We keep hearing the same thing from the dealers who sell our teaching kits to schools and robotics clubs: students have all built a two-wheeled balancer and want the next step. I'd like a small desktop robot that balances on two legs with a driven wheel at the end of each. It should raise and lower itself by at least 50 mm, each leg on its own so the deck stays level with one wheel on a thick book, and shift its wheels at least 15 mm fore and aft under the body. Figure on 400 a year, mid-priced: cost matters, but it mustn't feel like a toy. Some schools will want other leg lengths in lots of ten.

Keep it under 240 mm wide, 200 mm tall at full stretch and 700 g. It should do a walking pace of 1 m/s, climb a 1 in 10 ramp, and carry 55 g of student gear on top. It lives indoors, up to 35 °C, and gets handled: someone will lean on the top with 50 N and knock a leg sideways at the wheel with 20 N. It runs on an 11.1 V lithium pack, 20 minutes a charge, charged in place from the 19 V adapters schools have (5.5 x 2.1 mm plug). USB-C for programming, wireless for driving. One switch must cut every drive. The leg drives will get abused, so a teacher must be able to swap one with hand tools and without breaking a glued joint.

We have resin and powder printers, a laser cutter, a small mill and a lathe. Outside we can use moulders, a foundry, sheet-metal and gear shops, a board house, platers and the usual catalogue suppliers.

## Design

**What the legs have to do**

Height and fore-and-aft position are two motions, so each leg needs two drives. I could put one at the hip and one at the knee. Body, thighs and payload come to about 0.29 + 0.10 + 0.055 = 0.445 kg, or 4.4 N. With a 60 mm thigh the knee stands up to 60 mm out from the load line, so one knee drive would hold 2.2 N x 0.060 m = 0.13 N m. It would also travel on the leg, with its lead.

The alternative is a five-bar: two hips on the body, two thighs, and two shanks that meet on the wheel's axis. Both drives stay in the body and share the load. I choose 60 mm thighs, 100 mm shanks and hips 40 mm apart. The axle then works 70 to 130 mm below the hips. The body rises at most 83 mm per radian of hip travel, so each hip holds 4.4 / 4 x 0.083 = 0.09 N m if they share evenly, and 0.10 at worst with the wheels 20 mm off centre. Equal 80 mm links would give 166 mm per radian at mid height and 0.18 N m. A metal-geared micro servo rated at 0.15 N m, 0.46 at peak, suits the first and not the second.

**Where the wheel goes**

With both hips on one flat side wall, the wheel would hang outside both shanks, its middle some 25 mm from the nearer one, and every bump would twist that shank. I put the wheel between the shanks instead. That staggers the hips sideways and makes the body a T: front hips on a nose 48 mm wide, rear hips on a wing 144 mm wide. The 42 mm between the shanks holds the motor (23), the rim's web (2.5), the axle's flange and neck (5.5) and the bearings (11).

The price is that the tyre's inner 4.5 mm overlaps the wing sideways. The hips therefore can't use their full ranges independently, and the controller must hold each pair within a table of limits.

**Wheel drive**

A small geared motor has torque to spare, but 2 degrees of backlash on a 65 mm tyre is 1.1 mm of dead travel, right where the robot balances. I drive directly with a 2208 gimbal motor. At 128 rpm/V it gives 0.0746 N m/A, so stall is 0.0746 x 11.1 / 14.4 = 0.0575 N m. Free speed is 1,420 rpm, or 4.8 m/s. At 1 m/s about 0.045 N m remains. The ramp asks 0.69 kg x 9.81 x 0.1 x 0.0325 / 2 = 0.011 N m a wheel, against 0.03 rated. A magnet on the shaft faces a sensor board on the inner shank.

**Keeping knocks out of the servos**

A 20 N side knock with the leg extended and the wheel 20 mm off centre, 136 mm from the farther hip, is 2.7 N m, or 1.4 on that hip if shared (1.1 when the robot lies down). A servo's own output bearing shouldn't see that. Each hip gets a 20 x 27 x 4 ball bearing in a collar around the servo. Taken as 4M/D on its 23.5 mm ball circle, 1.4 N m equals 240 N of thrust, about a third of its static rating. The servo's spline slides in a turned aluminium hub and passes torque only. Four hub screws draw the thigh against a ring, and so clamp the bearing's inner race.

At the knee, a sleeve nut glued in the shank turns in a bronze bush glued in the thigh, with a needle thrust bearing between the links. If one knee took the whole knock, 20 N x 100 mm / 9.5 mm pulls 210 N on the sleeve. Under its 6 mm head that is 16 MPa on the nylon. The screw tightens on the sleeve's end, not on the plastic, and picked shims set the end play.

At the axle, two flanged 5 x 9 x 3 bearings sit 8 mm apart in a cap on the outer shank. I estimate up to 0.6 N m of bending there, so 0.6 / 0.008 = 75 N on each, under half their rating.

**Links and body at 400 a year**

The links are sintered PA12. At 1,600 thighs a year moulding might be cheaper, but the 6.5 mm solid section would have to be cored, and each special leg length would need a tool. Printing just takes a new file. Printed faces stray by 0.15 mm, so no ball bearing is seated in one. The thigh is weakest at the knee, where 12.6 mm of a 4 mm floor is left beside the bush: 1.0 N m / 33.6 mm³ = 30 MPa with the knock shared by both knees. One alone would see 60, and sintered PA12 breaks at about 48. The shank at its knee bore, about 8.6 x 6 mm, sees 1.0 N m / 52 mm³ = 19 MPa.

The chassis and cover are printed in resin. Windows in nearly every wall would need slides in a mould, and here they also drain the print. The 1,600 hip collars and 800 rims are moulded in ABS. The collar is then bored in one chucking for the servo's boss, the bearing and its retaining ring. Hubs, hip rings, stub axles and magnet carriers are turned aluminium; the axle's bearing cap is turned acetal.

**Packing the body**

The front servos reach 15.3 mm in from each side of the nose, leaving 17.4 mm. A 550 mAh pack 12.5 mm thick stands there on edge, in a walled bay under a strap. Three 36 x 76 mm boards stack on the wing's floor: power, charger and wheel bridges below, servo supply and inertial sensor in the middle, processors, USB-C socket and radio on top. Four stalled servos draw 4 x 1.2 = 4.8 A, within the 5 A of the 7 V rail.

One wrapped harness a leg, with three phase wires and five sensor wires, is tied to the chassis, the front thigh and the inner shank, with a loop at the knee. The outer shank carries no wires.

**Assembly and service**

Servo and collar go onto the wall as one, lead first, and bolt to square nuts. Hub, bearing, retaining ring and hip ring follow. Then come the boards, the front leg with its motor and wheel, and the rear leg, which closes the loop with one axle screw. Harness, battery and cover are last. To change a servo, take off the cover, unplug it, undo the axle screw and the rear leg's hub screws, and take that leg off. If the servo is a front one, the front leg follows, with its harness unplugged and its tie at the chassis cut. Clear the rings, bearing and hub, and undo the collar and the servo's lower ear. The upper ear's screw then frees the servo from the collar. No glue is broken. The new spline may sit up to 7 degrees off, which is stored as an offset.

**Check against the brief**

- Width: met, 212 mm over the outer shanks, against 240.
- Height: met, 130 + 32.5 + 18.5 = 181 mm against 200, provided the controller also stops the legs at 130: its limits table alone would let them reach 153 with the wheels midway between the hips, or 204 in all, and some 3 mm more with the wheels further forward.
- Mass: met on paper. I budgeted 540 g and the parts add up to about 635, 65 under the limit; to be weighed.
- Ride height: met, 60 mm, each leg alone.
- Fore-and-aft shift: met, 20 mm each way at every working height, within the paired limits.
- Speed, ramp and 55 g payload: met by the torque figures.
- Side knock of 20 N: shanks, hip bearings and axle bearings hold by the sums above, but the thighs only if both knees share the knock. How it splits must be worked out, and the thighs' 4 mm floor thickened if one knee takes most of it. The collars' screws and the chassis walls behind them also still need their sums. The motor's own bearings take the axle's bending too, so this is to be tested.
- 50 N on the top: missed while it stands. Each hip would need 50 / 4 x 0.083 = 1.0 N m against 0.46 at peak, so the legs fold. Stronger servos wouldn't keep it up: a hand on the middle of a wing lattice presses 31.5 mm behind the hips' middle, and with the wheels moved back their full 20 mm it still tips the body with 50 x 0.0115 = 0.58 N m, against 2 x 0.0575 = 0.115 from the wheels. So the controller takes two hips above 0.8 A for 50 ms as a lean and cuts every drive at once, not after the two seconds it allows a stall. Standing takes about 1.2 x 0.10 / 0.46 = 0.26 A a hip at worst, and a lean drives the hips toward their 1.2 A stall. Whether this catches every lean, whether it lets a quick rise or a landing pass, which also load several hips at once, and whether the fold then spares fingers, gears and tyres, is to be tested before release. The need itself stays open until the buyer says whether folding under a lean will do. Lying down, the cover should hold it. With a 2 mm skin on ribs 3 mm wide, I estimate that the lattice would yield at about 66 N. That is only 1.3 times the load, and a snapped resin bar can cut the hand. So the skin is 3 mm thick and the ribs are 5 mm wide, which takes a bar's section modulus from 15.3 to 33 mm³ and the estimate to 66 x 33 / 15.3 = 142 N, 2.8 times the load; to be tested.
- 20 minutes: to be tested. The pack's 6.1 Wh allows 18 W on average.
- 35 °C: to be tested. Hips stalled for good would heat the servo board's converter badly, so the balance processor cuts a stall after two seconds.
- 11.1 V pack and 19 V charging: provided for on the boards; to be tested.
- USB-C and wireless: provided for on the controller board; to be tested. The USB-C socket lies behind a window in the rear wall, 22 x 8.1 mm, which lets in the body of a plug up to 12.35 x 6.5 mm. It carries data only, so it can't run a drive, and the robot must be switched on for programming. The drives stop while it is flashed, so it lies back and the plug slants down at the desk. The plug's lower edge starts 30 mm up, which leaves 30 / sin 46.5° = 41 mm for plug and bend relief; with a longer one the robot must be held up. The radio is a ready-approved module, ESP32-C3-MINI-1, with its aerial at the board's left edge, away from the socket's steel shell.
- One switch: the rear rocker cuts the pack from every drive; to be tested on the first boards.
- Servo swap: met with screwdrivers, hex keys, a pick and cutters; about 80 N on the hub draws the bearing out.
- Other leg lengths: met for the printed links; the limits table and the hips' torque must be worked out again for each.
- Price: not costed. The printed thighs are the first place to look. Whether it feels like a toy has to be judged on the first one built.

Switched off, the robot lies back on the rear edge of its floor, and a hand has to stand it up.

design.py (build123d, millimetres) builds the pieces and their assembly, and ends with product, the parts list, where each made piece names the folder of its shop programs. Its other words: bodies: what moves as one, the first standing still; joins: how the copies of a body hold; joints: a tree, each at 0 in the pose drawn; loops: pins that close a linkage; rolls: how it runs on the floor; rocks: how it rocks; cables: drawn only; order: each copy with the way it comes from, and how far; show: about six seconds of the product at work; along: threaded on before the wire is fixed; yearly: how many are made in a year; spec: the ratings, loads, sizes and flows of such a product; drives: what moves each axis; tools: tool points with their payload; balances: it walks, flies, swims or balances. Part 1 of 2:

FILE: design.py
import math
from functools import cache
from itertools import groupby

from build123d import *


THIGH, SHANK, HIP_SPACING = 60, 100, 40
TILT = 46.5                                    # the body leans back on the rear edge of its floor
REAR_HIP_X = -112.5                            # behind the axle
SIDES = {"right": -1, "left": 1}
LOW, WORKING_HEIGHT, TALL = 70, 100, 130       # hips above the axle
# The controller's limits, as thigh angles against the body's forward direction: for each angle of the front thigh, the angles of the rear one
# that keep tyre and shank clear of the body; straight between the rows
REAR_LIMITS = {-77: (-196, -36), -60: (-196, -15), -45: (-196, 1), -30: (-196, 16), -15: (-188, 26), 0: (-174, 33), 15: (-163, 40), 35: (-154, 50), 60: (-147, 50)}
FRONT_HIP_RANGE, REAR_HIP_RANGE = [(min(angles), max(angles)) for angles in (REAR_LIMITS, sum(REAR_LIMITS.values(), ()))]
OTHER_HIP = {"front": ("rear", -65), "rear": ("front", -30)}      # how far its neighbour is turned while a hip runs through its range

# ---- Body: x forward from the rear hip, y to the left, z up from the hips
WING_HALF, NOSE_HALF = 72, 24
TAIL, WING_REAR, WING_FRONT, NOSE_FRONT = -48, -42, 18, 65
BOTTOM, TAIL_T, DECK, COVER = -28, 3, 14, 4.5
FLOOR, COVER_SKIN, COVER_RIB = 2.2, 3, (5, 3)  # a rib runs under each bar of the lattice
FLOOR_TOP = BOTTOM + FLOOR
SIDE_WALL, END_WALL, CORNER_R, EDGE_R = 2.4, 2.4, 2, 1      # thickness of the walls
HIP_PAD, NUT_BOSS = (-22.5, 10, 13, 3), (6.4, 4.4)      # behind each servo, a pad (from, to, half width, thickness) and square bosses for nuts
LEAD_SLOT = 5                                  # width of the slot above each servo's window, for its lead
POST = (5, 8)
SIDE_WINDOW_X, SIDE_WINDOW_Z = (-37, -18), (-24, 5)
WING_WINDOW_Y, FRONT_WINDOW_Z = (30, 64), (-21, 8)
PORT_WINDOWS = [(11, 2.4, 10.5), (22, -25, -11)]      # half width, sill, top; for USB and lamps, and for air and the switch's plug
FLOOR_WINDOW = [(-21, 63), (-21, 42), (-13, 33), (11, 33), (11, 63)]
FINGER_NOTCH = [(-36, 56), (-36, 38), (-10, 38), (-10, 56)]      # in the left floor window, behind the battery's plug
FLOOR_VENT = (-33, 0, 21)                      # from x, to x, half width; under the boards
SPARE_HOLES_X, COVER_SCREW_Z = (-31, -22), 10
FRONT_LUG_Y, REAR_LUG_Y, LUG = 15, 33, (4.5, 9, 10)          # rear lugs
WING_LATTICE, NOSE_LATTICE = (-11.5, 34, 42, 58), (38.5, 0, 37, 32)      # middle x, y, length, width
LATTICE_BAR, LATTICE_R, RIB_REACH = 7.5, 2, 1.1
ANCHOR, ANCHOR_SLOT = ((11, 13.4), (31, 43), -11), (3.6, -16, -14.4)      # each harness is tied to a slotted wall (x, y, top)
PLAY = 0.2                                     # a side between printed faces, which stray by 0.15
BOND = 2 * PLAY                                # on the diameter, round a bush or pin that is glued into a printed bore

# ---- Screws
M2_CLEAR, M3_CLEAR, M3_SINK = 2.4, 3.3, 5.8
TAPPING_L, TAPPING_CLEAR, TAPPING_PILOT = 9.5, 2.5, 1.7      # 2.2 mm tapping screws
NUT_AF, NUT_H = 5.5, 2.4                       # M3
SQUARE_NUT = (4, 1.2)                          # DIN 562 M2
LEAD_IN = 0.3

# ---- Hips: heights are measured outward from the side wall
# The 6704 carries the leg, held both ways on both rings: a 20 N knock on the wheel tilts it with 1.1 N m, as 190 N along its axis would, a quarter of its C0.
# The servo's spline slides in the hub within the bearing's width, so that the servo takes torque alone.
# Its lower ear is bolted to the wall and its upper one screwed to the collar, so no nut lies in its lead's way and it comes out with the collar.
SERVO_L, SERVO_W, SERVO_NOSE = 23, 12, 6       # the output stands SERVO_NOSE from the upper end
SERVO_IN, SERVO_TOP, EAR_T, EAR_L, EAR_PITCH = 15.3, 9, 2.5, 5, 28.5      # the case within wall and collar
SERVO_BOSS = (10.95, 12)                       # diameter and top of the boss round its output, which centres the collar
SERVO_MID = SERVO_NOSE - SERVO_L / 2
EAR_CORNER = 3
EAR_HOLES = LOWER_EAR, UPPER_EAR = [SERVO_MID + way * EAR_PITCH / 2 for way in (-1, 1)]
SPLINE_D, SPLINE_ROOT, SPLINE_TEETH, SPLINE_Z, SPLINE_TOP, SPLINE_PLAY = 4.95, 4.5, 25, 12.4, 15.5, 0.02      # 25T micro servo spline
COLLAR_D, COLLAR_L, COLLAR_WALL, COLLAR_BREAK, COLLAR_DRAFT = 32, 17.5, 1.8, 0.4, 0.75      # the draft
COLLAR_NOTCHES, NOTCH_TOP = {-1: (7.6, 13.2), 1: (11, 17.4)}, 10.8      # below and above: how far from the axis each begins, and its width, at the collar's foot
NOTCH_DRAFT = 3                                # the mould's halves shut on each other along the notches' edges
COLLAR_WEB, COLLAR_PILOT, COLLAR_ROOM = (9.3, 10.5), 11, 25
COLLAR_SCREW, COLLAR_FOOT, COLLAR_HOLE, DRIVER_HOLE = (4.5, 9.2), 3, 2.6, 4.4
COLLAR_POST, COLLAR_RIB, RIB_ROOT, EAR_BOSS = 6.6, 3.6, 0.6, 4.6
HIP_BEARING, HIP_BEARING_Z = (20, 27, 4), 11.6      # 6704
HIP_BEARING_TOP, HIP_SEAT = HIP_BEARING_Z + HIP_BEARING[2], HIP_BEARING[1] - 0.05      # a light press: about 80 N draws it out by the hub
HIP_CLIP, CLIP_GAP, CLIP_NOTCH, CLIP_GROOVE = (25, 28.1, 0.64), 4.5, (13, 2), (28.2, 0.7)      # flat-wire retaining ring for a 27 mm bore, its removal notch and its groove
HIP_JOURNAL, HIP_SHOULDER, HIP_RECESS, HIP_HUB_Z, HIP_HUB_TOP = HIP_BEARING[0] - 0.01, 21.6, 11.6, 10.8, 18      # the hub
HUB_PCD, HUB_THREAD, HUB_DRILLED, PEG_HOLE, PEG_L = 14, 4.2, 4.8, (3.2, 3), 2.3      # threads and pegs
HIP_RING_D, HIP_GAP = 27, 0.3                  # the metal ring between collar and thigh, and its gap to the collar
THIGH_Z, THIGH_T, HUB_D, KNEE_D, HUB_HOLE, HUB_SINK = 20, 6.5, 28, 21, 8, (4.3, 2)
THIGH_WINDOWS = [[(19.5, 2), (33, 2), (25.5, 9.9), (19.5, 10.3)], [(37, 2), (48, 2), (48, 8.6), (29.5, 9.7)]]

# ---- Knees: heights are measured outward from the thigh's inner face
# A sleeve nut in the shank turns in a bronze bush in the thigh. Both are glued into their printed bores on a jig that holds them square to the thrust seats,
# so no fit rests on a printed size. The knee screw is drawn tight on the sleeve's end. Shims under its flange, picked in steps of 0.05, leave 0.02 to 0.07 of end play.
# A knock of 20 N on the wheel prises a knee about its thrust bearing with 105 to 210 N: at most 12 MPa under the bush's flange and 16 under the sleeve's head.
KNEE_GAP = 1.5
SHANK_Z = THIGH_T + KNEE_GAP
THRUST = (8, 19, 4)                            # AXK0819 between two AS0819 washers
THRUST_Z = SHANK_Z - THRUST[2]
KNEE_PIN, KNEE_HEAD, KNEE_THREAD = (4, 10), (6, 3), 9      # the sleeve nut: diameter and length of barrel and head, depth of its M3
KNEE_SCREW_L, KNEE_FLANGE = 8, (6.9, 0.7)      # the screw's length
KNEE_BUSH, BUSH_FLANGE = (4.03, 6, 4), (8, 1)
KNEE_RECESS, KNEE_SPIGOT = 2, 2.2              # the bush's flange lies so deep, and the shank's spigot guides the needle cage
KNEE_SHIMS, KNEE_PLAY = (4.05, 8, 0.6), 0.04   # the pack runs from 0 to 1.2, as four printed faces stray by 0.6 together
BUSH_Z = KNEE_RECESS - BUSH_FLANGE[1]
KNEE_SCREW_Z = BUSH_Z - KNEE_PLAY - KNEE_SHIMS[2]
KNEE_HEAD_Z = KNEE_SCREW_Z + KNEE_PIN[1]

# ---- Shanks: heights are measured outward from their inner faces
SHANK_T, SHANK_W, SLOT_W = 6, 15, 6.4
OUTER_SLOTS, INNER_SLOTS = [(18, 42), (57, 83)], [(18, 42), (50, 72)]
OUTER_END_D, INNER_END_D, INNER_WIDE, BLEND_R = 25, 31.2, 22, 25
CUP_D, CUP_L, CUP_WALL, CUP_POST, CUP_BORE, CUP_NOTCH = 31, 9, 1.8, 6, 9.5, (9, 11.5, 4)      # its inside
WIRE_WINDOW = (86, 16)                         # where along the shank, diameter
AXLE_SINK, AXLE_HOLE, AXLE_RELIEF = (11, 3.5), 7, (8.2, 0.6)      # the relief over the bearing's inner ring
CAP_D, CAP_T, CAP_BREAK, CAP_HUB_D, CAP_PCD, CAP_SCREWS = 24, 5, 0.4, 14.5, 19, 3
CAP_VENT = 1                                   # the pilot holes for its screws break through the shank's outer face so wide
CAP_PILOT = (12, 14, 0.8)                      # a ring that centres the cap in a groove of the shank
# A knock of 20 N on the wheel bends the axle against the outer shank with 0.44 to 0.6 N m. Two bearings 8 apart take that as 55 to 75 N across each, under half their C0 of 169 N.
# The outer one's flange is shut in between cap and shank, the inner one floats, and the axle screw clamps both inner rings on a spacer. Nothing here is glued.
AXLE_BEARING, AXLE_BEARING_FLANGE, AXLE_SPACER, AXLE_FLOAT = (5, 9, 3), (10.2, 0.6), (5.05, 7, 5), 0.4      # MF95
AXLE_STACK = 2 * AXLE_BEARING[2] + AXLE_SPACER[2]
CAP_L, CAP_RECESS = AXLE_STACK - AXLE_BEARING_FLANGE[1] - AXLE_FLOAT, AXLE_BEARING_FLANGE[0] + 0.2
INNER_SHANK_Y, OUTER_SHANK_Y = NOSE_HALF + THIGH_Z + SHANK_Z, WING_HALF + THIGH_Z + SHANK_Z

# ---- Wheels: heights are measured outward from the motor's base
MOTOR_D, MOTOR_L, MOTOR_BASE, MOTOR_SHAFT, MOTOR_BORE = 27.5, 23, 5, 6, 4.5      # 2208 gimbal motor
MOTOR_ALONG, MOTOR_ACROSS, MOTOR_THREAD, BELL_PCD, BELL_TOP = 19, 16, 4, 12, 3      # the 2208's M3 and M2 patterns
STATOR_D, STATOR_H, STATOR_Z, SLOTS, POLES = 22, 8, 8, 12, 14
MOTOR_SINK = (6.2, 1.5)
TYRE_D, TYRE_W, TYRE_WALL, SHOULDER_R, WHEEL_MID = 65, 26, 2, 2.8, 22.5
TREAD_PITCHES, TREAD_DEPTH, GROOVE_W, SIPE_W, GROOVES = 45, 0.6, 0.7, 0.6, (1, 7)
SIPE = [(3.5, 1), (0.8, 3.4), (-2, 7), (-3, 10), (-3.3, 13.5)]                   # round the tyre, across it
RIM_D, RIM_W, RIM_WALL, RIM_BAND, DRAFT = 52, 25.6, 1.2, (0.6, 21.6), 1      # 52 mm model-car rim
WEB_T, RIM_HUB_D, WEB_RISE, SPOKES, SPOKE_W, SPOKE_R = 2.5, 24, 4, 5, 9, 3.5
RIM_STEP = (3.5, 0.8)                          # a step in the barrel: how far behind the outer lip, and how high
AXLE_Z = MOTOR_L + WEB_T
FLANGE_D, FLANGE_L, FLANGE_BREAK, NECK_D, PILOT_L = 17.5, 3, 0.4, 6.4, 5.5      # the stub axle
NECK_END = OUTER_SHANK_Y - AXLE_STACK - INNER_SHANK_Y - SHANK_T - AXLE_Z
JOURNAL_D, JOURNAL_END = AXLE_BEARING[0] - 0.01, NECK_END + AXLE_STACK - 0.2
PILOT_D, AXLE_FLANGE_HOLE, AXLE_THREAD, AXLE_DRILLED = MOTOR_BORE - 0.04, 2.2, 7, 9
MAGNET, MAGNET_SEAT, CARRIER_D, CARRIER_STEM, MAGNET_GAP = (6, 2.5), (6.1, 2), 7.5, 5, 3      # gap to the board, chip included
MAGNET_Z = MAGNET_GAP - SHANK_T - CUP_L
CARRIER_L = MAGNET_SEAT[1] - MAGNET[1] - MAGNET_Z

# ---- Boards and battery
PCB_T, ENCODER_T, ENCODER_D, ENCODER_HOLES, ENCODER_PLUG_R = 1.2, 1.6, 35, (10.5, 9.5, 2), 13.7
BOARD, BOARD_HOLES, BOARD_X, BOARD_R, BOARD_BOSS, STANDOFF = (36, 76), (27, 56), -16, 2, (7.5, 2.6), 12
BOARD_HOLE, STANDOFF_STUD = 3.2, 6
DRIVER_Z, SERVO_BOARD_Z, CONTROLLER_Z = (FLOOR_TOP + BOARD_BOSS[1] + k * (STANDOFF + PCB_T) for k in range(3))
BUS_X, BUS_PINS, PITCH, SOCKET_H, HEADER_H, PIN = 7, 10, 2.54, 8.5, 2.5, (0.64, 6)      # 2 x 10 header at 2.54 mm
PHASE_PLUG, SENSOR_PLUG, BATTERY_PLUG, SERVO_PLUG = (11.5, 19), (14.8, 18.5), (0, 25), (4.4, 31)      # places on their boards
SWITCH_PLUG, CHARGE_PLUG = (-11.5, 5), (7.6, -32)      # on the driver board
USB, USB_OVERHANG = (7.35, 8.94, 3.16), 1      # on the controller board, its mouth toward the window in the rear wall
RADIO, RADIO_CAN = (16.6, 13.2, 0.8), (10.8, 12.4, 1.6)      # its bare end, with the aerial, lies at the controller board's left edge
# The pack's largest size. Its bay leaves it 2.3 to swell, and a smooth wall and an air gap stand between it and each front servo
BATTERY, BATTERY_X, BAY_PLAY = (56, 12.5, 34.5), 33.6, (1, 1.15)
BAY_WALL, BAY_SILL, BAY_TOP, BAY_TALL_FROM = 1, 7, 7, 14
BAY_HALF = BATTERY[1] / 2 + BAY_PLAY[1]
PAD, PAD_R, PAD_SQUEEZE, PAD_PITCH = (12, 12, 3), 2, 0.9, 40
BATTERY_Z = FLOOR_TOP + PAD[2] - PAD_SQUEEZE
STRAP_X, STRAP_W, STRAP_T, STRAP_SLOT = 26, 10, 1, (11, 1.8)
SWITCH_AT, SWITCH_BEZEL, SWITCH_BODY = (-16.5, -3.5), (15, 10.5, 1.5), (13.4, 8.4, 11)      # y and z on the rear wall; KCD11 rocker
JACK_AT, JACK_TURN, JACK_DIP = (-13.4, -48.4, -22.9), -50, 45      # the charging socket looks forward, outward and down through the right floor window
JACK_FLANGE, JACK_THREAD, JACK_TAIL, JACK_BORE, JACK_NUT = (10, 2), (8, 8), (6.5, 13), (5.6, 9), (10, 2)      # for a 5.5 x 2.1 plug
JACK_LUG, JACK_POST = (12, 3, 12), ((-27, -21), (-58, -50), -19)      # width, thickness and reach of its lug, and the post that carries it

# ---- Harness
WRAP_D, TIE_W, TIE_T, TIE_HEAD = 5.5, 2.5, 0.8, 3.6
WRAP_PITCH, WRAP_SEAM = 6, (0.7, 0.2)          # the spiral wrap's seam: its width and height. Where it flexes at a joint the wrap is a plain sleeve
# Where the harness lies, in its link's coordinates with y toward the upper edge. The right one passes outside its knee, the left one inside.
THIGH_TIE = (37, 14.8, 3)
SHANK_TIE = {"right": (66, 9.5, 8.9), "left": (59, 12.5, 0.5)}
BODY_TIE = (sum(ANCHOR[1]) / 2, ANCHOR[2] + WRAP_D / 2, (ANCHOR[0][1] - ANCHOR[0][0]) / 2)      # along, above and across the anchor's wall
WINDOW_RUN, HIP_RUN = [(14.5, 50, -8), (24, 60, -2)], [(4, 16, 19), (20, 15.5, 9)]      # on the body, on the thigh
SWITCH_RUN = [(-23.5, -23, -3.5), (-24, -40, -4), (-25.5, -58, -6), (-31, -63, -2), (-36, -58, 1), (-37, -44, -6), (-37, -28, -13), (-37.5, -6, -14), (-41, 2, -18)]      # its slack lies behind the right side window
CHARGE_RUN = [(-10, -41, -11.5), (-4, -43, -12), (-3, -46, -16), (-6, -44.5, -19.7)]      # from the charging socket to its plug
KNEE_LOOP = {"right": [(45, 15, 4), (54, 14, 9), (63, 7, 17)], "left": [(47, 16, 1.5), (57, 15, -2.5)]}
SHANK_RUN = {"right": [(12, 8.5, 9), (38, 8, 9)], "left": [(4, 4, -15.5), (22, 5.5, -9), (41, 10.5, -4)]}

UP = (Align.CENTER, Align.CENTER, Align.MIN)
DOWN = (Align.CENTER, Align.CENTER, Align.MAX)


def heading(angle):
    return Vector(math.cos(math.radians(angle)), math.sin(math.radians(angle)))


def span(x, y, z):
    """A block between two values along each axis."""
    return Solid.make_box(abs(x[1] - x[0]), abs(y[1] - y[0]), abs(z[1] - z[0]), Plane((min(x), min(y), min(z))))


def turned(*profile):
    """A solid of revolution about z through (diameter, z) corners."""
    return Solid.revolve(Face(Wire.make_polygon([(d / 2, 0, z) for d, z in profile])), 360, Axis.Z)


def rod(d, z0, z1):
    return Solid.make_cylinder(d / 2, abs(z1 - z0), Plane((0, 0, min(z0, z1))))


def seat(d, mouth, floor):
    """A bore along z with a lead-in at its mouth."""
    lead = math.copysign(LEAD_IN, floor - mouth)
    return turned((0, mouth), (d + 2 * LEAD_IN, mouth), (d, mouth + lead), (d, floor), (0, floor))


def spigot(d, root, tip):
    """A pin along z with a lead-in at its tip."""
    lead = math.copysign(LEAD_IN, root - tip)
    return turned((0, root), (d, root), (d, tip + lead), (d - 2 * LEAD_IN, tip), (0, tip))


def countersunk(depth):
    """The hole for a DIN 965 M3 screw, from z = 0 downward."""
    return turned((0, 0), (M3_SINK, 0), (M3_CLEAR, (M3_CLEAR - M3_SINK) / 2), (M3_CLEAR, -depth), (0, -depth))


def rounded(corners, r):
    with BuildSketch(mode=Mode.PRIVATE) as shape:
        add(Face(Wire.make_polygon(corners if sum(a[0] * b[1] - a[1] * b[0] for a, b in zip(corners, corners[1:] + corners[:1])) > 0 else corners[::-1])))
        fillet(shape.vertices(), r)
    return shape.sketch


def flipped(corners, way):
    return [(x, way * y) for x, y in corners]


def facing(origin, x_dir, z_dir):
    return Plane(origin, x_dir=x_dir, z_dir=z_dir).location


# Places on the body. A hip's z points outward and its x up.
HIP_PLACES = {(side, end): facing((x, way * half, 0), (0, 0, 1), (0, way, 0))
              for side, way in SIDES.items() for end, x, half in (("front", HIP_SPACING, NOSE_HALF), ("rear", 0, WING_HALF))}
COVER_SCREWS = [facing((x, way * y, COVER_SCREW_Z), (0, 1, 0), (out, 0, 0))
                for x, y, out in ((NOSE_FRONT, FRONT_LUG_Y, 1), (WING_REAR, REAR_LUG_Y, -1)) for way in (-1, 1)]
COLLAR_SCREWS = [(sx * COLLAR_SCREW[0], sy * COLLAR_SCREW[1]) for sx in (-1, 1) for sy in (-1, 1)]
HIP_SCREWS = [*COLLAR_SCREWS, (LOWER_EAR, 0)]
LUG_BACK = END_WALL + PLAY + LUG[0]
SWITCH_PLACE = facing((WING_REAR, *SWITCH_AT), (0, 1, 0), (-1, 0, 0))
JACK_PLACE = facing(JACK_AT, heading(JACK_TURN - 90), heading(JACK_TURN) * heading(JACK_DIP).X - Vector(0, 0, heading(JACK_DIP).Y))
BOARD_POINTS = [(sx * BOARD_HOLES[0] / 2, sy * BOARD_HOLES[1] / 2) for sx in (-1, 1) for sy in (-1, 1)]
FLOOR_SCREWS = [facing((BOARD_X + x, y, BOTTOM), (1, 0, 0), (0, 0, -1)) for x, y in BOARD_POINTS]
MOTOR_SCREWS = [(way * MOTOR_ALONG / 2, 0) for way in (-1, 1)]
ENCODER_SCREWS = [(0, way * MOTOR_ACROSS / 2) for way in (-1, 1)]


def ring_of(pcd, count):
    return [tuple(heading(360 / count * k) * (pcd / 2))[:2] for k in range(count)]


HUB_SCREWS, HUB_PEGS = ring_of(HUB_PCD, 4), ring_of(HUB_PCD, 8)[1::4]


def body_outline(rear):
    half = [(rear, WING_HALF), (WING_FRONT, WING_HALF), (WING_FRONT, NOSE_HALF), (NOSE_FRONT, NOSE_HALF)]
    with BuildSketch(mode=Mode.PRIVATE) as outline:
        Polygon(*flipped(half, -1), *half[::-1], align=None)
        fillet([v for v in outline.vertices() if abs(v.Y) > NOSE_HALF + 1], CORNER_R)
        fillet(outline.vertices().group_by(Axis.X)[-1], EDGE_R)
    return outline.sketch


# ---------------------------------------------------------------- printed pieces
def body_room(gap=0.0):
    end, side = END_WALL + gap, SIDE_WALL + gap
    half = [(WING_REAR + end, WING_HALF - side), (WING_FRONT - end, WING_HALF - side), (WING_FRONT - end, NOSE_HALF - side), (NOSE_FRONT - end, NOSE_HALF - side)]
    return rounded(flipped(half, -1) + half[::-1], EDGE_R)


def make_chassis():
    bay_rear, bay_front, bay_side = BATTERY_X - BATTERY[0] / 2 - BAY_PLAY[0], NOSE_FRONT - END_WALL, BAY_HALF + BAY_WALL
    boss, depth, pocket = NUT_BOSS[0] / 2, NUT_BOSS[1], SQUARE_NUT[0] + 2 * PLAY
    with BuildPart() as chassis:
        extrude(Pos(Z=BOTTOM) * body_outline(TAIL), TAIL_T)
        extrude(Pos(Z=FLOOR_TOP) * body_outline(WING_REAR), DECK - FLOOR_TOP)
        fillet(chassis.edges().group_by(Axis.Z)[0], EDGE_R)
        extrude(Pos(Z=FLOOR_TOP) * body_room(), DECK - FLOOR_TOP, mode=Mode.SUBTRACT)
        for way in (-1, 1):
            # corner post, then the windows in the side, front and rear walls and the floor
            add(span((WING_REAR + CORNER_R, WING_REAR + POST[0]), (way * (WING_HALF - POST[1]), way * (WING_HALF - 1)), (FLOOR_TOP, DECK)))
            across, through = [way * y for y in WING_WINDOW_Y], (way * (WING_HALF - SIDE_WALL - 1), way * WING_HALF)
            add([span(SIDE_WINDOW_X, through, SIDE_WINDOW_Z),
                 span((WING_FRONT - END_WALL, WING_FRONT), across, FRONT_WINDOW_Z),
                 span((WING_REAR, WING_REAR + END_WALL), across, SIDE_WINDOW_Z)], mode=Mode.SUBTRACT)
            extrude(Pos(Z=BOTTOM) * rounded(flipped(FLOOR_WINDOW, way), 3), FLOOR, mode=Mode.SUBTRACT)
            with Locations(*[facing((x, way * WING_HALF, COVER_SCREW_Z), (1, 0, 0), (0, way, 0)) for x in SPARE_HOLES_X]):
                Cylinder(M3_CLEAR / 2, SIDE_WALL, align=DOWN, mode=Mode.SUBTRACT)
            # anchor for the harness
            add(span(ANCHOR[0], [way * y for y in ANCHOR[1]], (FLOOR_TOP, ANCHOR[2])))
            add(span(ANCHOR[0], [way * BODY_TIE[0] + half * ANCHOR_SLOT[0] for half in (-0.5, 0.5)], ANCHOR_SLOT[1:]), mode=Mode.SUBTRACT)
            # side of the battery bay, low where the pack's leads leave, with a slot for its strap
            side = (way * BAY_HALF, way * bay_side)
            add([span((bay_rear, BAY_TALL_FROM), side, (FLOOR_TOP, FLOOR_TOP + BAY_SILL)), span((BAY_TALL_FROM, bay_front), side, (FLOOR_TOP, BAY_TOP))])
            add(span((STRAP_X - STRAP_SLOT[0] / 2, STRAP_X + STRAP_SLOT[0] / 2), side, (FLOOR_TOP, FLOOR_TOP + STRAP_SLOT[1])), mode=Mode.SUBTRACT)
        add(span((bay_rear - 2 * BAY_WALL, bay_rear), (-bay_side, bay_side), (FLOOR_TOP, FLOOR_TOP + BAY_SILL)))
        # ports and the switch's cut-out in the rear wall, notch and vent in the floor
        add([span((WING_REAR, WING_REAR + END_WALL), (-half, half), heights) for half, *heights in PORT_WINDOWS], mode=Mode.SUBTRACT)
        with Locations(SWITCH_PLACE):
            Box(SWITCH_BODY[0] + 2 * PLAY, SWITCH_BODY[1] + 2 * PLAY, END_WALL, align=DOWN, mode=Mode.SUBTRACT)
        extrude(Pos(Z=BOTTOM) * rounded(FINGER_NOTCH, 3), FLOOR, mode=Mode.SUBTRACT)
        vent = [(x, FLOOR_VENT[2]) for x in FLOOR_VENT[:2]]
        extrude(Pos(Z=BOTTOM) * rounded(flipped(vent, -1) + vent[::-1], 3), FLOOR, mode=Mode.SUBTRACT)
        # bosses under the board stack
        with Locations(*[(BOARD_X + x, y, FLOOR_TOP) for x, y in BOARD_POINTS]):
            Cylinder(BOARD_BOSS[0] / 2, BOARD_BOSS[1], align=UP)
        add([place * countersunk(FLOOR + BOARD_BOSS[1]) for place in FLOOR_SCREWS], mode=Mode.SUBTRACT)
        add([place * countersunk(END_WALL) for place in COVER_SCREWS], mode=Mode.SUBTRACT)
        # lug for the charging socket, on a post behind the floor window
        add(span(*JACK_POST[:2], (FLOOR_TOP, JACK_POST[2])))
        with BuildSketch(Plane(JACK_PLACE)):
            SlotCenterPoint((JACK_LUG[2] / 2, 0), (0, 0), JACK_LUG[0])
            Circle(JACK_THREAD[0] / 2 + PLAY, mode=Mode.SUBTRACT)
        extrude(amount=-JACK_LUG[1])
        add(span((TAIL, NOSE_FRONT), (-WING_HALF, 0), (BOTTOM - JACK_LUG[0], BOTTOM)), mode=Mode.SUBTRACT)
        # at each hip a pad, the servo's window, and five holes with pockets that key square nuts
        for place in HIP_PLACES.values():
            add([place * span(HIP_PAD[:2], (-HIP_PAD[2], HIP_PAD[2]), (-1, -HIP_PAD[3])), *[place * Pos(*at) * span((-boss, boss), (-boss, boss), (-1, -depth)) for at in HIP_SCREWS]])
            with Locations(place):
                with Locations((SERVO_MID, 0)):
                    Box(SERVO_L + 2 * PLAY, SERVO_W + 2 * PLAY, depth, align=DOWN, mode=Mode.SUBTRACT)
                with Locations(*HIP_SCREWS):
                    Cylinder(M2_CLEAR / 2, depth, align=DOWN, mode=Mode.SUBTRACT)
                    with Locations((0, 0, -depth)):
                        Box(pocket, pocket, depth - HIP_PAD[3], align=UP, mode=Mode.SUBTRACT)
            # the ear's pocket opens into the window; above the window, an open slot lets the servo's lead through
            add([place * span((LOWER_EAR, 0), (-pocket / 2, pocket / 2), (-HIP_PAD[3], -depth)),
                 place * span((0, UPPER_EAR), (-LEAD_SLOT / 2, LEAD_SLOT / 2), (0, -depth)), place * Pos(X=UPPER_EAR) * rod(LEAD_SLOT, 0, -depth)], mode=Mode.SUBTRACT)
    return chassis.part


def lattice(x, y, length, width):
    """The four triangles that a cross of bars leaves in a rectangle."""
    a, b = length / 2, width / 2
    dx, dy = (LATTICE_BAR / 2 * math.hypot(a, b) / side for side in (b, a))
    ends = [[(s * dx, 0), (s * a, b - dy), (s * a, dy - b)] for s in (-1, 1)]
    sides = [[(0, s * dy), (a - dx, s * b), (dx - a, s * b)] for s in (-1, 1)]
    return [rounded([(x + p, y + q) for p, q in corners], LATTICE_R) for corners in ends + sides]


def make_cover():
    x, y, length, width = WING_LATTICE
    ceiling, crosses = DECK + COVER - COVER_SKIN, [WING_LATTICE, (x, -y, length, width), NOSE_LATTICE]
    with BuildPart() as cover:
        extrude(Pos(Z=DECK) * body_outline(TAIL), COVER)
        fillet(cover.edges().group_by(Axis.Z)[-1], EDGE_R * 0.8)
        extrude(Pos(Z=DECK) * body_room(), COVER - COVER_SKIN, mode=Mode.SUBTRACT)
        with BuildSketch(Plane.XY.offset(DECK)):
            add([window for cross in crosses for window in lattice(*cross)])
        extrude(amount=COVER, mode=Mode.SUBTRACT)
        # ribs under the bars
        with BuildSketch(Plane.XY.offset(ceiling)):
            for x, y, length, width in crosses:
                with Locations((x, y)):
                    for way in (-1, 1):
                        Rectangle(RIB_REACH * math.hypot(length, width), COVER_RIB[0], rotation=way * math.degrees(math.atan2(width, length)))
            add(body_room(2 * PLAY), mode=Mode.INTERSECT)
        extrude(amount=-COVER_RIB[1])
        # lugs, each with a lead-in and a pocket for a nut
        for place in COVER_SCREWS:
            middle = (place * Pos(Z=LUG[0] / 2 - LUG_BACK)).position
            with Locations((middle.X, middle.Y, ceiling)):
                Box(*LUG, align=DOWN)
            with BuildSketch(Plane(place).offset(NUT_H - LUG_BACK)):
                RegularPolygon(NUT_AF / 2 + PLAY, 6, major_radius=False)
            extrude(amount=-4 * NUT_H, mode=Mode.SUBTRACT)
            add(place * rod(M3_CLEAR, -END_WALL, -LUG_BACK), mode=Mode.SUBTRACT)
        chamfer(cover.edges().group_by(Axis.Z)[0], 2 * LEAD_IN)
    return cover.part


def collar_notches():
    with BuildPart(mode=Mode.PRIVATE) as notches:
        with BuildSketch():
            for way, (start, width) in COLLAR_NOTCHES.items():
                with Locations((way * (start + COLLAR_D / 4), 0)):
                    Rectangle(COLLAR_D / 2, width)
        extrude(amount=NOTCH_TOP, taper=NOTCH_DRAFT)
    return notches.part


def make_hip_collar():
    """Moulded, then bored."""
    lean, edge = 2 * math.tan(math.radians(COLLAR_DRAFT)), COLLAR_BREAK
    top = COLLAR_D - lean * (COLLAR_L - 2 * edge)
    with BuildPart() as collar:
        add(turned((0, 0), (COLLAR_D - 2 * edge, 0), (COLLAR_D, edge), (top, COLLAR_L - edge), (top - 2 * edge, COLLAR_L), (0, COLLAR_L)))
        # the servo's room under the web, between four posts that are ribbed to the wall
        with BuildPart(mode=Mode.SUBTRACT) as room:
            with BuildSketch() as plan:
                Circle(COLLAR_D / 2 - COLLAR_WALL)
                for x, y in COLLAR_SCREWS:
                    with Locations((x, y)):
                        Circle(COLLAR_POST / 2, mode=Mode.SUBTRACT)
                        Rectangle(COLLAR_POST, COLLAR_RIB, rotation=math.degrees(math.atan2(y, x)), align=(Align.MIN, Align.CENTER), mode=Mode.SUBTRACT)
                Rectangle(COLLAR_D / 2, SERVO_W + 2 * PLAY)
                fillet([v for v in plan.vertices() if math.hypot(v.X, v.Y) > math.hypot(*COLLAR_SCREW)], RIB_ROOT)
            extrude(amount=COLLAR_WEB[0])
            draft(room.faces().sort_by(Axis.Z)[1:-1], Plane.XY, COLLAR_DRAFT)
        add([collar_notches(), rod(COLLAR_ROOM, COLLAR_WEB[1], COLLAR_L)], mode=Mode.SUBTRACT)
        # a well in each post for its screw, and a boss for the servo's upper ear
        with Locations(*COLLAR_SCREWS):
            add(turned((0, 0), (COLLAR_HOLE, 0), (COLLAR_HOLE, COLLAR_FOOT), (DRIVER_HOLE, COLLAR_FOOT),
                       (DRIVER_HOLE + lean * (COLLAR_WEB[1] - COLLAR_FOOT), COLLAR_WEB[1]), (0, COLLAR_WEB[1])), mode=Mode.SUBTRACT)
        with Locations((UPPER_EAR, 0)):
            add(turned((0, EAR_T), (EAR_BOSS, EAR_T), (EAR_BOSS + lean * (COLLAR_WEB[0] - EAR_T), COLLAR_WEB[0]), (0, COLLAR_WEB[0])))
            add(turned((0, EAR_T), (TAPPING_PILOT + lean * (COLLAR_WEB[1] - EAR_T), EAR_T), (TAPPING_PILOT, COLLAR_WEB[1]), (0, COLLAR_WEB[1])), mode=Mode.SUBTRACT)
        # bored in one chucking: the pilot on the servo's boss, the bearing's seat and shoulder, and the groove of its retaining ring
        add([seat(COLLAR_PILOT, *COLLAR_WEB), seat(HIP_SEAT, COLLAR_L, HIP_BEARING_Z), rod(CLIP_GROOVE[0], HIP_BEARING_TOP, HIP_BEARING_TOP + CLIP_GROOVE[1])], mode=Mode.SUBTRACT)
    return collar.part


def make_thigh():
    lean = math.degrees(math.asin((HUB_D - KNEE_D) / 2 / THIGH))
    flank = [heading(90 - lean) * (HUB_D / 2), Vector(THIGH, 0) + heading(90 - lean) * (KNEE_D / 2)]
    flank, spigot_end = [(p.X, p.Y) for p in flank], HIP_HUB_TOP + HIP_GAP - THIGH_Z
    with BuildPart() as thigh:
        with BuildSketch():
            with BuildLine():
                Line(*flank)
                ThreePointArc(flank[1], (THIGH + KNEE_D / 2, 0), flipped(flank, -1)[1])
                Line(*flipped(flank, -1))
                ThreePointArc(flank[0], (-HUB_D / 2, 0), flipped(flank, -1)[0])
            make_face()
        extrude(amount=THIGH_T)
        fillet(thigh.edges().group_by(Axis.Z)[0], EDGE_R)
        fillet(thigh.edges().group_by(Axis.Z)[-1], EDGE_R / 2)
        with BuildSketch():
            add([rounded(flipped(window, way), 0.7) for window in THIGH_WINDOWS for way in (-1, 1)])
        extrude(amount=THIGH_T, mode=Mode.SUBTRACT)
        # a spigot that enters the hip ring, and two pegs that clock the thigh on the hub
        add(spigot(HIP_BEARING[0] - 2 * PLAY, 0, spigot_end))
        with Locations(*HUB_PEGS):
            add(spigot(PEG_HOLE[0] - 2 * PLAY, spigot_end, spigot_end - PEG_L))
        with Locations((0, 0, THIGH_T)):
            Hole(HUB_HOLE / 2)
            with Locations(*HUB_SCREWS):
                CounterBoreHole(M2_CLEAR / 2, HUB_SINK[0] / 2, HUB_SINK[1])
        # the knee: a pocket for the thrust bearing, and the bush's bore and recess
        with Locations((THIGH, 0)):
            add([rod(THRUST[1] + 2 * PLAY, THRUST_Z, THIGH_T), rod(BUSH_FLANGE[0] + BOND, 0, KNEE_RECESS), rod(KNEE_BUSH[1] + BOND, 0, THIGH_T)], mode=Mode.SUBTRACT)
    return thigh.part


def shank_blank(end_d, wide, slots, cup=False):
    """A slotted bar from the knee to a round end on the axle, with the bore for the knee's sleeve nut and the spigot for its thrust bearing."""
    lean = math.degrees(math.atan((wide - SHANK_W) / 2 / SHANK))
    start = heading(90 + lean) * (SHANK_W / 2)
    with BuildPart(mode=Mode.PRIVATE) as shank:
        with BuildSketch() as outline:
            with BuildLine():
                Polyline((start.X, start.Y), (SHANK, wide / 2), (SHANK, -wide / 2), (start.X, -start.Y))
                ThreePointArc((start.X, start.Y), (-SHANK_W / 2, 0), (start.X, -start.Y))
            make_face()
            with Locations((SHANK, 0)):
                Circle(end_d / 2)
            fillet([v for v in outline.vertices() if SHANK / 2 < v.X < SHANK], BLEND_R)
        extrude(amount=SHANK_T)
        fillet(shank.edges().group_by(Axis.Z)[-1], EDGE_R)
        if not cup:
            fillet(shank.edges().group_by(Axis.Z)[0], EDGE_R / 2)
        with BuildSketch():
            for first, last in slots:
                with Locations(((first + last) / 2, 0)):
                    SlotOverall(last - first, SLOT_W)
        extrude(amount=SHANK_T, mode=Mode.SUBTRACT)
        add(spigot(THRUST[0] - 2 * PLAY, 0, -KNEE_SPIGOT))
        add([seat(KNEE_HEAD[0] + BOND, SHANK_T, KNEE_HEAD_Z - SHANK_Z), rod(KNEE_PIN[0] + BOND, SHANK_T, -KNEE_SPIGOT)], mode=Mode.SUBTRACT)
    return shank.part


def make_outer_shank():
    with BuildPart() as shank:
        add(shank_blank(OUTER_END_D, SHANK_W, OUTER_SLOTS))
        with Locations((SHANK, 0, SHANK_T)):
            CounterBoreHole(AXLE_HOLE / 2, AXLE_SINK[0] / 2, AXLE_SINK[1])
        # a relief over the bearing's inner ring and a groove for the cap's pilot
        with Locations((SHANK, 0)):
            add(rod(AXLE_RELIEF[0], 0, AXLE_RELIEF[1]), mode=Mode.SUBTRACT)
            add(make_washer(CAP_PILOT[0] - 2 * PLAY, CAP_PILOT[1] + 2 * PLAY, CAP_PILOT[2] + 2 * PLAY), mode=Mode.SUBTRACT)
            # pilot holes for the cap's screws, and a spare set between them
            with Locations(*ring_of(CAP_PCD, 2 * CAP_SCREWS)):
                Cylinder(TAPPING_PILOT / 2, SHANK_T - 1, align=UP, mode=Mode.SUBTRACT)
                Hole(CAP_VENT / 2)
    return shank.part


@cache
def make_right_inner_shank():
    with BuildPart() as shank:
        add(shank_blank(INNER_END_D, INNER_WIDE, INNER_SLOTS, cup=True))
        with BuildSketch():
            with Locations((WIRE_WINDOW[0], 0)):
                Circle(WIRE_WINDOW[1] / 2)
            with Locations((SHANK, 0)):
                Circle(CUP_D / 2 + 0.2, mode=Mode.SUBTRACT)
        extrude(amount=SHANK_T, mode=Mode.SUBTRACT)
        with Locations((SHANK, 0)):
            add(rod(CUP_BORE, 0, SHANK_T), mode=Mode.SUBTRACT)
            with Locations(*ENCODER_SCREWS, *MOTOR_SCREWS):
                add(rod(M3_CLEAR, 0, SHANK_T), mode=Mode.SUBTRACT)
            with Locations(*MOTOR_SCREWS):
                add(rod(MOTOR_SINK[0], 0, MOTOR_SINK[1]), mode=Mode.SUBTRACT)
        # the cup that carries the encoder board, with two posts and a notch for its plug
        with BuildSketch(Plane.XY.shift_origin((SHANK, 0))):
            Circle(CUP_D / 2)
            Circle(CUP_D / 2 - CUP_WALL, mode=Mode.SUBTRACT)
            with Locations(*ENCODER_SCREWS):
                Circle(CUP_POST / 2)
                Circle(M3_CLEAR / 2, mode=Mode.SUBTRACT)
        extrude(amount=-CUP_L)
        with Locations((SHANK, CUP_NOTCH[1], -CUP_L)):
            Box(CUP_NOTCH[0], CUP_D, CUP_NOTCH[2], align=(Align.CENTER, Align.MIN, Align.MIN), mode=Mode.SUBTRACT)
    return shank.part


def make_left_inner_shank():
    with BuildPart() as shank:
        add(mirror(make_right_inner_shank(), Plane.XZ, mode=Mode.PRIVATE))
    return shank.part


# ---------------------------------------------------------------- turned pieces and wheel
def make_bearing_cap():
    """z = 0 lies on the outer shank. Both axle bearings sit in one through bore."""
    (inside, outside, high), r, flange = CAP_PILOT, CAP_BREAK, AXLE_BEARING_FLANGE[1]
    with BuildPart() as cap:
        add(turned((0, 0), (inside, 0), (inside, high), (outside - 2 * LEAD_IN, high), (outside, high - LEAD_IN), (outside, 0), (CAP_D - 2 * r, 0), (CAP_D, -r),
                   (CAP_D, r - CAP_T), (CAP_D - 2 * r, -CAP_T), (CAP_HUB_D, -CAP_T), (CAP_HUB_D, r - CAP_L), (CAP_HUB_D - 2 * r, -CAP_L), (0, -CAP_L)))
        add([rod(CAP_RECESS, 0, -flange), seat(AXLE_BEARING[1], -flange, -CAP_T), seat(AXLE_BEARING[1], -CAP_L, -CAP_T)], mode=Mode.SUBTRACT)
        with Locations(*ring_of(CAP_PCD, CAP_SCREWS)):
            Hole(TAPPING_CLEAR / 2)
    return cap.part


def make_magnet_carrier():
    with BuildPart() as carrier:
        add([spigot(PILOT_D, 0, CARRIER_STEM), rod(CARRIER_D, 0, -CARRIER_L)])
        add(rod(MAGNET_SEAT[0], -CARRIER_L, MAGNET_SEAT[1] - CARRIER_L), mode=Mode.SUBTRACT)
    return carrier.part


def spline(play=0.0):
    """The corners of the servo's 25T spline, or with play those of its socket."""
    return [tuple(heading(180 / SPLINE_TEETH * k) * (((SPLINE_ROOT if k % 2 else SPLINE_D) + play) / 2))[:2] for k in range(2 * SPLINE_TEETH)]


def make_hip_hub():
    """Sits on the servo's spline and in the hip bearing, behind which its flange lies."""
    with BuildPart() as hub:
        add([rod(HIP_SHOULDER, HIP_HUB_Z, HIP_BEARING_Z), spigot(HIP_JOURNAL, HIP_BEARING_Z, HIP_HUB_TOP)])
        add([rod(HIP_RECESS, HIP_HUB_Z, SPLINE_Z), seat(SPLINE_ROOT, SPLINE_Z, HIP_HUB_TOP)], mode=Mode.SUBTRACT)
        with BuildSketch(Plane.XY.offset(SPLINE_Z)):
            Polygon(*spline(SPLINE_PLAY), align=None)
        extrude(amount=HIP_HUB_TOP - SPLINE_Z, mode=Mode.SUBTRACT)
        with Locations((0, 0, HIP_HUB_TOP)):
            with Locations(*HUB_SCREWS):
                add([rod(2, 0, -HUB_THREAD), rod(1.6, 0, -HUB_DRILLED)], mode=Mode.SUBTRACT)
            with Locations(*HUB_PEGS):
                add(rod(PEG_HOLE[0], 0, -PEG_HOLE[1]), mode=Mode.SUBTRACT)
    return hub.part


def make_hip_ring():
    """The hub screws draw the thigh onto it, and so clamp the bearing's inner ring against the hub's flange."""
    with BuildPart() as ring:
        add([rod(HIP_SHOULDER, HIP_BEARING_TOP, THIGH_Z), rod(HIP_RING_D, COLLAR_L + HIP_GAP, THIGH_Z)])
        add(seat(HIP_BEARING[0], THIGH_Z, HIP_BEARING_TOP), mode=Mode.SUBTRACT)
    return ring.part


def make_stub_axle():
    r = FLANGE_BREAK
    with BuildPart() as axle:
        add(turned((0, -PILOT_L), (PILOT_D - 2 * LEAD_IN, -PILOT_L), (PILOT_D, LEAD_IN - PILOT_L), (PILOT_D, 0), (FLANGE_D - 2 * r, 0), (FLANGE_D, r),
                   (FLANGE_D, FLANGE_L - r), (FLANGE_D - 2 * r, FLANGE_L), (NECK_D, FLANGE_L), (NECK_D, NECK_END), (JOURNAL_D, NECK_END),
                   (JOURNAL_D, JOURNAL_END - LEAD_IN), (JOURNAL_D - 2 * LEAD_IN, JOURNAL_END), (0, JOURNAL_END)))
        add([rod(3, JOURNAL_END, JOURNAL_END - AXLE_THREAD), rod(2.5, JOURNAL_END, JOURNAL_END - AXLE_DRILLED)], mode=Mode.SUBTRACT)
        with Locations(*ring_of(BELL_PCD, 4)):
            Hole(AXLE_FLANGE_HOLE / 2)
    return axle.part


# The rim's z = 0 lies on the motor's bell. Its mould parts on the middle of the band and under the web.
RIM_MID = WHEEL_MID - MOTOR_L
SLOPE = math.tan(math.radians(DRAFT))
RIM_IN = RIM_D - 2 * RIM_WALL - 2 * SLOPE * RIM_W / 2
WEB_UNDERSIDE = [(0, 0), (RIM_HUB_D + 4, 0), (RIM_IN - 4, WEB_RISE), (RIM_IN, WEB_RISE)]


def rim_windows():
    with BuildSketch(mode=Mode.PRIVATE) as windows:
        Circle(RIM_IN / 2 - RIM_STEP[1] - 0.8)
        Circle(RIM_HUB_D / 2, mode=Mode.SUBTRACT)
        with PolarLocations(0, SPOKES):
            Rectangle(RIM_D, SPOKE_W, align=(Align.MIN, Align.CENTER), mode=Mode.SUBTRACT)
        fillet(windows.vertices(), SPOKE_R)
    return windows.sketch

def make_rim():
    low, high, band, top = RIM_MID - RIM_W / 2, RIM_MID + RIM_W / 2, RIM_BAND[1] / 2, RIM_D + 2 * RIM_BAND[0]
    web_top, step, well = WEB_RISE + WEB_T, high - RIM_STEP[0], RIM_IN - 2 * RIM_STEP[1]
    corners = [*WEB_UNDERSIDE, (RIM_IN + 2 * SLOPE * (WEB_RISE - low), low), (RIM_D - 0.08, low), (RIM_D, RIM_MID - band),
               (top - 2 * SLOPE * band, RIM_MID - band), (top, RIM_MID), (top - 2 * SLOPE * band, RIM_MID + band), (RIM_D, RIM_MID + band), (RIM_D - 0.08, high),
               (RIM_IN + 2 * SLOPE * RIM_STEP[0], high), (RIM_IN, step), (well + 2 * SLOPE * (step - web_top), step), (well, web_top),
               (WEB_UNDERSIDE[2][0], web_top), (RIM_HUB_D, WEB_T), (0, WEB_T)]
    with BuildPart() as rim:
        add(turned(*corners))
        for d, r in ((RIM_IN, RIM_WALL / 2), (well, RIM_WALL / 2), (RIM_D, RIM_WALL / 4)):
            fillet([edge for edge in rim.edges().filter_by(GeomType.CIRCLE) if math.isclose(edge.radius, d / 2)], r)
        extrude(rim_windows(), WEB_RISE + WEB_T, taper=-DRAFT, mode=Mode.SUBTRACT)
        Hole(MOTOR_BORE / 2 + 0.05)
        with Locations(*ring_of(BELL_PCD, 4)):
            Hole(M2_CLEAR / 2)
    return rim.part


def tyre_section(wall=0.0):
    """Half the tyre's cross-section, or with a wall the room inside it."""
    r, half = TYRE_D / 2 - wall, TYRE_W / 2 - wall
    with BuildSketch(Plane.XZ, mode=Mode.PRIVATE) as section:
        Polygon((0, -half), (r, -half), (r, half), (0, half), align=None)
        fillet(section.vertices().group_by(Axis.X)[-1], max(SHOULDER_R - wall, 0.8))
    return section.sketch


@cache
def make_tyre():
    r = TYRE_D / 2
    with BuildPart() as tyre:
        revolve(tyre_section(), Axis.Z)
        revolve(tyre_section(TYRE_WALL), Axis.Z, mode=Mode.SUBTRACT)
        Hole(RIM_D / 2 + 0.03)
        # tread: four grooves all round, and curved sipes that form a V
        add([turned((2 * (r - TREAD_DEPTH), z - GROOVE_W / 2), (TYRE_D + 1, z - GROOVE_W / 2), (TYRE_D + 1, z + GROOVE_W / 2), (2 * (r - TREAD_DEPTH), z + GROOVE_W / 2))
             for place in GROOVES for z in (-place, place)], mode=Mode.SUBTRACT)
        sipes = []
        for way in (-1, 1):
            edge = [(t + SIPE_W / 2 * (1.4 if z < GROOVES[1] else 1), way * z) for t, z in SIPE]
            back = [(2 * t - e[0], e[1]) for (t, _), e in zip(SIPE, edge)]
            plane = Plane.YZ.offset(r - TREAD_DEPTH - 0.2)
            sipes.append(Solid.extrude(plane * Face(Wire.make_polygon(edge + back[::-1])), (2, 0, 0)))
        add([Rot(Z=360 / TREAD_PITCHES * k) * sipe for k in range(TREAD_PITCHES) for sipe in sipes], mode=Mode.SUBTRACT)
    return tyre.part


# ---------------------------------------------------------------- boards and pad
def make_stack_board():
    with BuildPart() as board:
        with BuildSketch():
            RectangleRounded(*BOARD, BOARD_R)
            with Locations(*BOARD_POINTS):
                Circle(BOARD_HOLE / 2, mode=Mode.SUBTRACT)
        extrude(amount=PCB_T)
    return board.part


make_driver_board = make_servo_board = make_controller_board = make_stack_board
ENCODER_SPARE = [(sx * ENCODER_HOLES[0], sy * ENCODER_HOLES[1]) for sx in (-1, 1) for sy in (-1, 1)]


def make_encoder_board():
    with BuildPart() as board:
        with BuildSketch():
            Circle(ENCODER_D / 2)
            with Locations(*ENCODER_SCREWS, *MOTOR_SCREWS):
                Circle(BOARD_HOLE / 2, mode=Mode.SUBTRACT)
            with Locations(*ENCODER_SPARE):
                Circle(ENCODER_HOLES[2] / 2, mode=Mode.SUBTRACT)
        extrude(amount=ENCODER_T)
    return board.part


def make_battery_pad():
    with BuildPart() as pad:
        with BuildSketch():
            RectangleRounded(*PAD[:2], PAD_R)
        extrude(amount=PAD[2])
    return pad.part


# ---------------------------------------------------------------- bought units
def make_servo_case():
    with BuildPart() as case:
        with BuildSketch(Plane.XY.offset(-SERVO_IN)):
            with Locations((SERVO_MID, 0)):
                RectangleRounded(SERVO_L, SERVO_W, 0.8)
        extrude(amount=SERVO_IN + SERVO_TOP)
        chamfer(case.edges().group_by(Axis.Z)[0] + case.edges().group_by(Axis.Z)[-1], 0.4)
        with BuildSketch() as ears:
            with Locations((SERVO_MID, 0)):
                Rectangle(SERVO_L + 2 * EAR_L, SERVO_W)
            chamfer(ears.vertices(), EAR_CORNER)
            with Locations(*[(x, 0) for x in EAR_HOLES]):
                Circle(1.15, mode=Mode.SUBTRACT)
        extrude(amount=EAR_T)
        add(spigot(SERVO_BOSS[0], SERVO_TOP, SERVO_BOSS[1]))
        add([rod(5.06, SERVO_BOSS[1], 4), rod(9.4, 4, 8)], mode=Mode.SUBTRACT)
    return case.part


def make_servo_output():
    with BuildPart() as output:
        add([rod(5, 5, SPLINE_Z - 0.3), rod(9, 4.05, 7.95)])
        with BuildSketch(Plane.XY.offset(SPLINE_TOP)):
            Polygon(*spline(), align=None)
        extrude(amount=SPLINE_Z - 0.3 - SPLINE_TOP)
    return output.part


def make_motor_stator():
    """Base, bearing tube and the twelve wound teeth."""
    with BuildPart() as stator:
        add([rod(MOTOR_D, 0, MOTOR_BASE), rod(11, 0, STATOR_Z + STATOR_H + 2)])
        with Locations((0, 0, STATOR_Z + STATOR_H / 2)):
            with PolarLocations(7.3, SLOTS):
                Box(5, 2.6, STATOR_H + 3)
        with BuildSketch(Plane.XY.offset(STATOR_Z)):
            Circle(STATOR_D / 2)
            Circle(9.6, mode=Mode.SUBTRACT)
            with PolarLocations(STATOR_D / 2, SLOTS, 180 / SLOTS):
                Rectangle(4, 1.2, mode=Mode.SUBTRACT)
        extrude(amount=STATOR_H)
        Hole(MOTOR_SHAFT / 2 + 0.03)
        add(rod(8.6, 0, 1), mode=Mode.SUBTRACT)
        with Locations(*MOTOR_SCREWS, *ENCODER_SCREWS):
            Cylinder(1.5, MOTOR_THREAD + 0.2, align=UP, mode=Mode.SUBTRACT)
    return stator.part


def make_motor_rotor():
    """Bell, fourteen magnets, hollow shaft and its retaining clip."""
    roof, lining = MOTOR_L - BELL_TOP, MOTOR_D - 2.4
    with BuildPart() as rotor:
        add(turned((MOTOR_BORE, 0), (MOTOR_SHAFT, 0), (MOTOR_SHAFT, 0.35), (8, 0.35), (8, 0.95), (MOTOR_SHAFT, 0.95), (MOTOR_SHAFT, STATOR_Z + STATOR_H + 2.05),
                   (8, STATOR_Z + STATOR_H + 2.05), (8, roof), (lining, roof), (lining, MOTOR_BASE + 0.5), (MOTOR_D, MOTOR_BASE + 0.5),
                   (MOTOR_D, MOTOR_L - 1), (MOTOR_D - 2, MOTOR_L), (MOTOR_BORE, MOTOR_L)))
        with Locations((0, 0, STATOR_Z)):
            with PolarLocations(STATOR_D / 2 + 0.3, POLES):
                Box(1.5, 4, STATOR_H, align=(Align.MIN, Align.CENTER, Align.MIN))
        with Locations(*ring_of(BELL_PCD, 4)):
            add(rod(2, roof, MOTOR_L), mode=Mode.SUBTRACT)
    return rotor.part


def ring_split(size):
    return size[0] + 0.34 * (size[1] - size[0])


def make_inner_ring(size):
    with BuildPart() as ring:
        add(rod(ring_split(size), 0, size[2]))
        Hole(size[0] / 2)
    return ring.part


def make_outer_ring(size, flange=None):
    """The outer ring with the balls and their two shields; a flange lies at z = 0."""
    split, land, width = ring_split(size) + 0.06, size[1] - 0.3 * (size[1] - size[0]), size[2]
    with BuildPart() as ring:
        add(turned((split, 0.3), (land, 0.3), (land, 0), (size[1], 0), (size[1], width), (land, width), (land, width - 0.3), (split, width - 0.3)))
        if flange:
            add(make_washer(land, *flange))
    return ring.part


def make_thrust_cage():
    """The thigh's washer with the needle cage on it."""
    with BuildPart() as cage:
        add([rod(THRUST[1], 0, 1), rod(THRUST[1] - 0.6, 1, THRUST[2] - 1)])
        Hole(THRUST[0] / 2 + 0.05)
    return cage.part


def make_washer(bore, d, t):
    with BuildPart(mode=Mode.PRIVATE) as washer:
        Cylinder(d / 2, t, align=UP)
        Hole(bore / 2)
    return washer.part


def make_hip_clip():
    with BuildPart() as clip:
        add(make_washer(*HIP_CLIP))
        Box(HIP_CLIP[1], CLIP_GAP, HIP_CLIP[2], align=(Align.MIN, Align.CENTER, Align.MIN), mode=Mode.SUBTRACT)
        # a pick gets behind this end
        add(Rot(Z=math.degrees(CLIP_GAP / HIP_CLIP[0])) * span((CLIP_NOTCH[0], HIP_CLIP[1]), (-1, CLIP_NOTCH[1]), (0, HIP_CLIP[2])), mode=Mode.SUBTRACT)
    return clip.part


def make_knee_bush():
    with BuildPart() as bush:
        add([rod(BUSH_FLANGE[0], 0, BUSH_FLANGE[1]), spigot(KNEE_BUSH[1], 0, KNEE_BUSH[2])])
        Hole(KNEE_BUSH[0] / 2)
    return bush.part


def make_magnet():
    with BuildPart() as magnet:
        Cylinder(MAGNET[0] / 2, MAGNET[1], align=UP)
        chamfer(magnet.edges().filter_by(GeomType.CIRCLE), 0.15)
    return magnet.part


def make_battery():
    with BuildPart() as battery:
        Box(*BATTERY, align=UP)
        fillet(battery.edges(), 1.5)
    return battery.part


def make_battery_strap():
    """Hook and loop tape: under the pack, through the slots of the bay's walls, and shut over the top. x runs across the body, y up."""
    half = [(BAY_HALF + BAY_WALL, FLOOR_TOP + STRAP_SLOT[1]), (BAY_HALF + BAY_WALL, BAY_TOP), (BATTERY[1] / 2, BATTERY_Z + BATTERY[2])]
    held = half + [(-x, y) for x, y in half[::-1]]
    with BuildPart() as strap:
        with BuildSketch():
            Polygon(*held, align=None)
            offset(amount=STRAP_T)
            Polygon(*held, align=None, mode=Mode.SUBTRACT)
        extrude(amount=STRAP_W / 2, both=True)
    return strap.part


def make_power_switch():
    """Bezel and rocker above z = 0; below it the body, two catches and two solder lugs."""
    width, height, depth = SWITCH_BODY
    with BuildPart() as switch:
        Box(*SWITCH_BEZEL, align=UP)
        Box(width, height, depth, align=DOWN)
        with BuildSketch(Plane.XZ):
            Polygon((-5.5, 0), (5.5, 0), (5.5, 4.5), (0, 2.8), (-5.5, 2.2), align=None)
        extrude(amount=3.5, both=True)
        for way in (-1, 1):
            add(span((way * (width / 2 - 1.6), way * (width / 2 - 0.6)), (-height / 2, height / 2), (0, 2 - depth)), mode=Mode.SUBTRACT)
            with BuildSketch(Plane.XZ):
                add(Face(Wire.make_polygon([(way * width / 2, -END_WALL), (way * (width / 2 + 0.6), -END_WALL), (way * width / 2, -END_WALL - 4)])))
            extrude(amount=2, both=True)
            add(span((way * 2.2, way * 2.8), (-1.4, 1.4), (-depth, -depth - 4)))
    return switch.part


def make_charge_socket():
    with BuildPart() as socket:
        add([spigot(JACK_FLANGE[0], 0, JACK_FLANGE[1]), rod(JACK_THREAD[0], 0, -JACK_THREAD[1]), rod(JACK_TAIL[0], 0, -JACK_TAIL[1])])
        add(seat(JACK_BORE[0], JACK_FLANGE[1], JACK_FLANGE[1] - JACK_BORE[1]), mode=Mode.SUBTRACT)
        add(spigot(2, JACK_FLANGE[1] - JACK_BORE[1], JACK_FLANGE[1] - 1))
    return socket.part


def make_standoff():
    with BuildPart() as standoff:
        with BuildSketch():
            RegularPolygon(NUT_AF / 2, 6, major_radius=False)
        extrude(amount=STANDOFF)
        add(spigot(3, STANDOFF, STANDOFF + STANDOFF_STUD))
        add(rod(3, 0, 6.5), mode=Mode.SUBTRACT)
    return standoff.part


def bus_pins():
    return GridLocations(PITCH, PITCH, 2, BUS_PINS)


def make_bus_socket():
    with BuildPart() as socket:
        Box(2 * PITCH, BUS_PINS * PITCH, SOCKET_H, align=UP)
        with Locations((0, 0, SOCKET_H)), bus_pins():
            Box(PIN[0], PIN[0], PIN[1] + 0.5, align=DOWN, mode=Mode.SUBTRACT)
    return socket.part


def make_bus_header():
    with BuildPart() as header:
        Box(2 * PITCH, BUS_PINS * PITCH, HEADER_H, align=DOWN)
        with bus_pins():
            Box(PIN[0], PIN[0], HEADER_H + PIN[1], align=DOWN)
    return header.part


# (socket's length, width, height), (plug's length beyond it, width, height); the lead leaves toward +x. Socket and plug are one solid
PHASE_PAIR, SENSOR_PAIR, BATTERY_PAIR, SERVO_PAIR = ((6, 7.9, 4.8), (2.5, 7, 4.2)), ((4.3, 7, 2.9), (2, 6.4, 2.6)), ((13, 10.2, 5.2), (8, 9.6, 5)), ((2.5, 7.6, 2.6), (14, 7.8, 2.6))
SWITCH_PAIR = CHARGE_PAIR = ((6, 5.9, 4.8), (2.5, 5, 4.2))
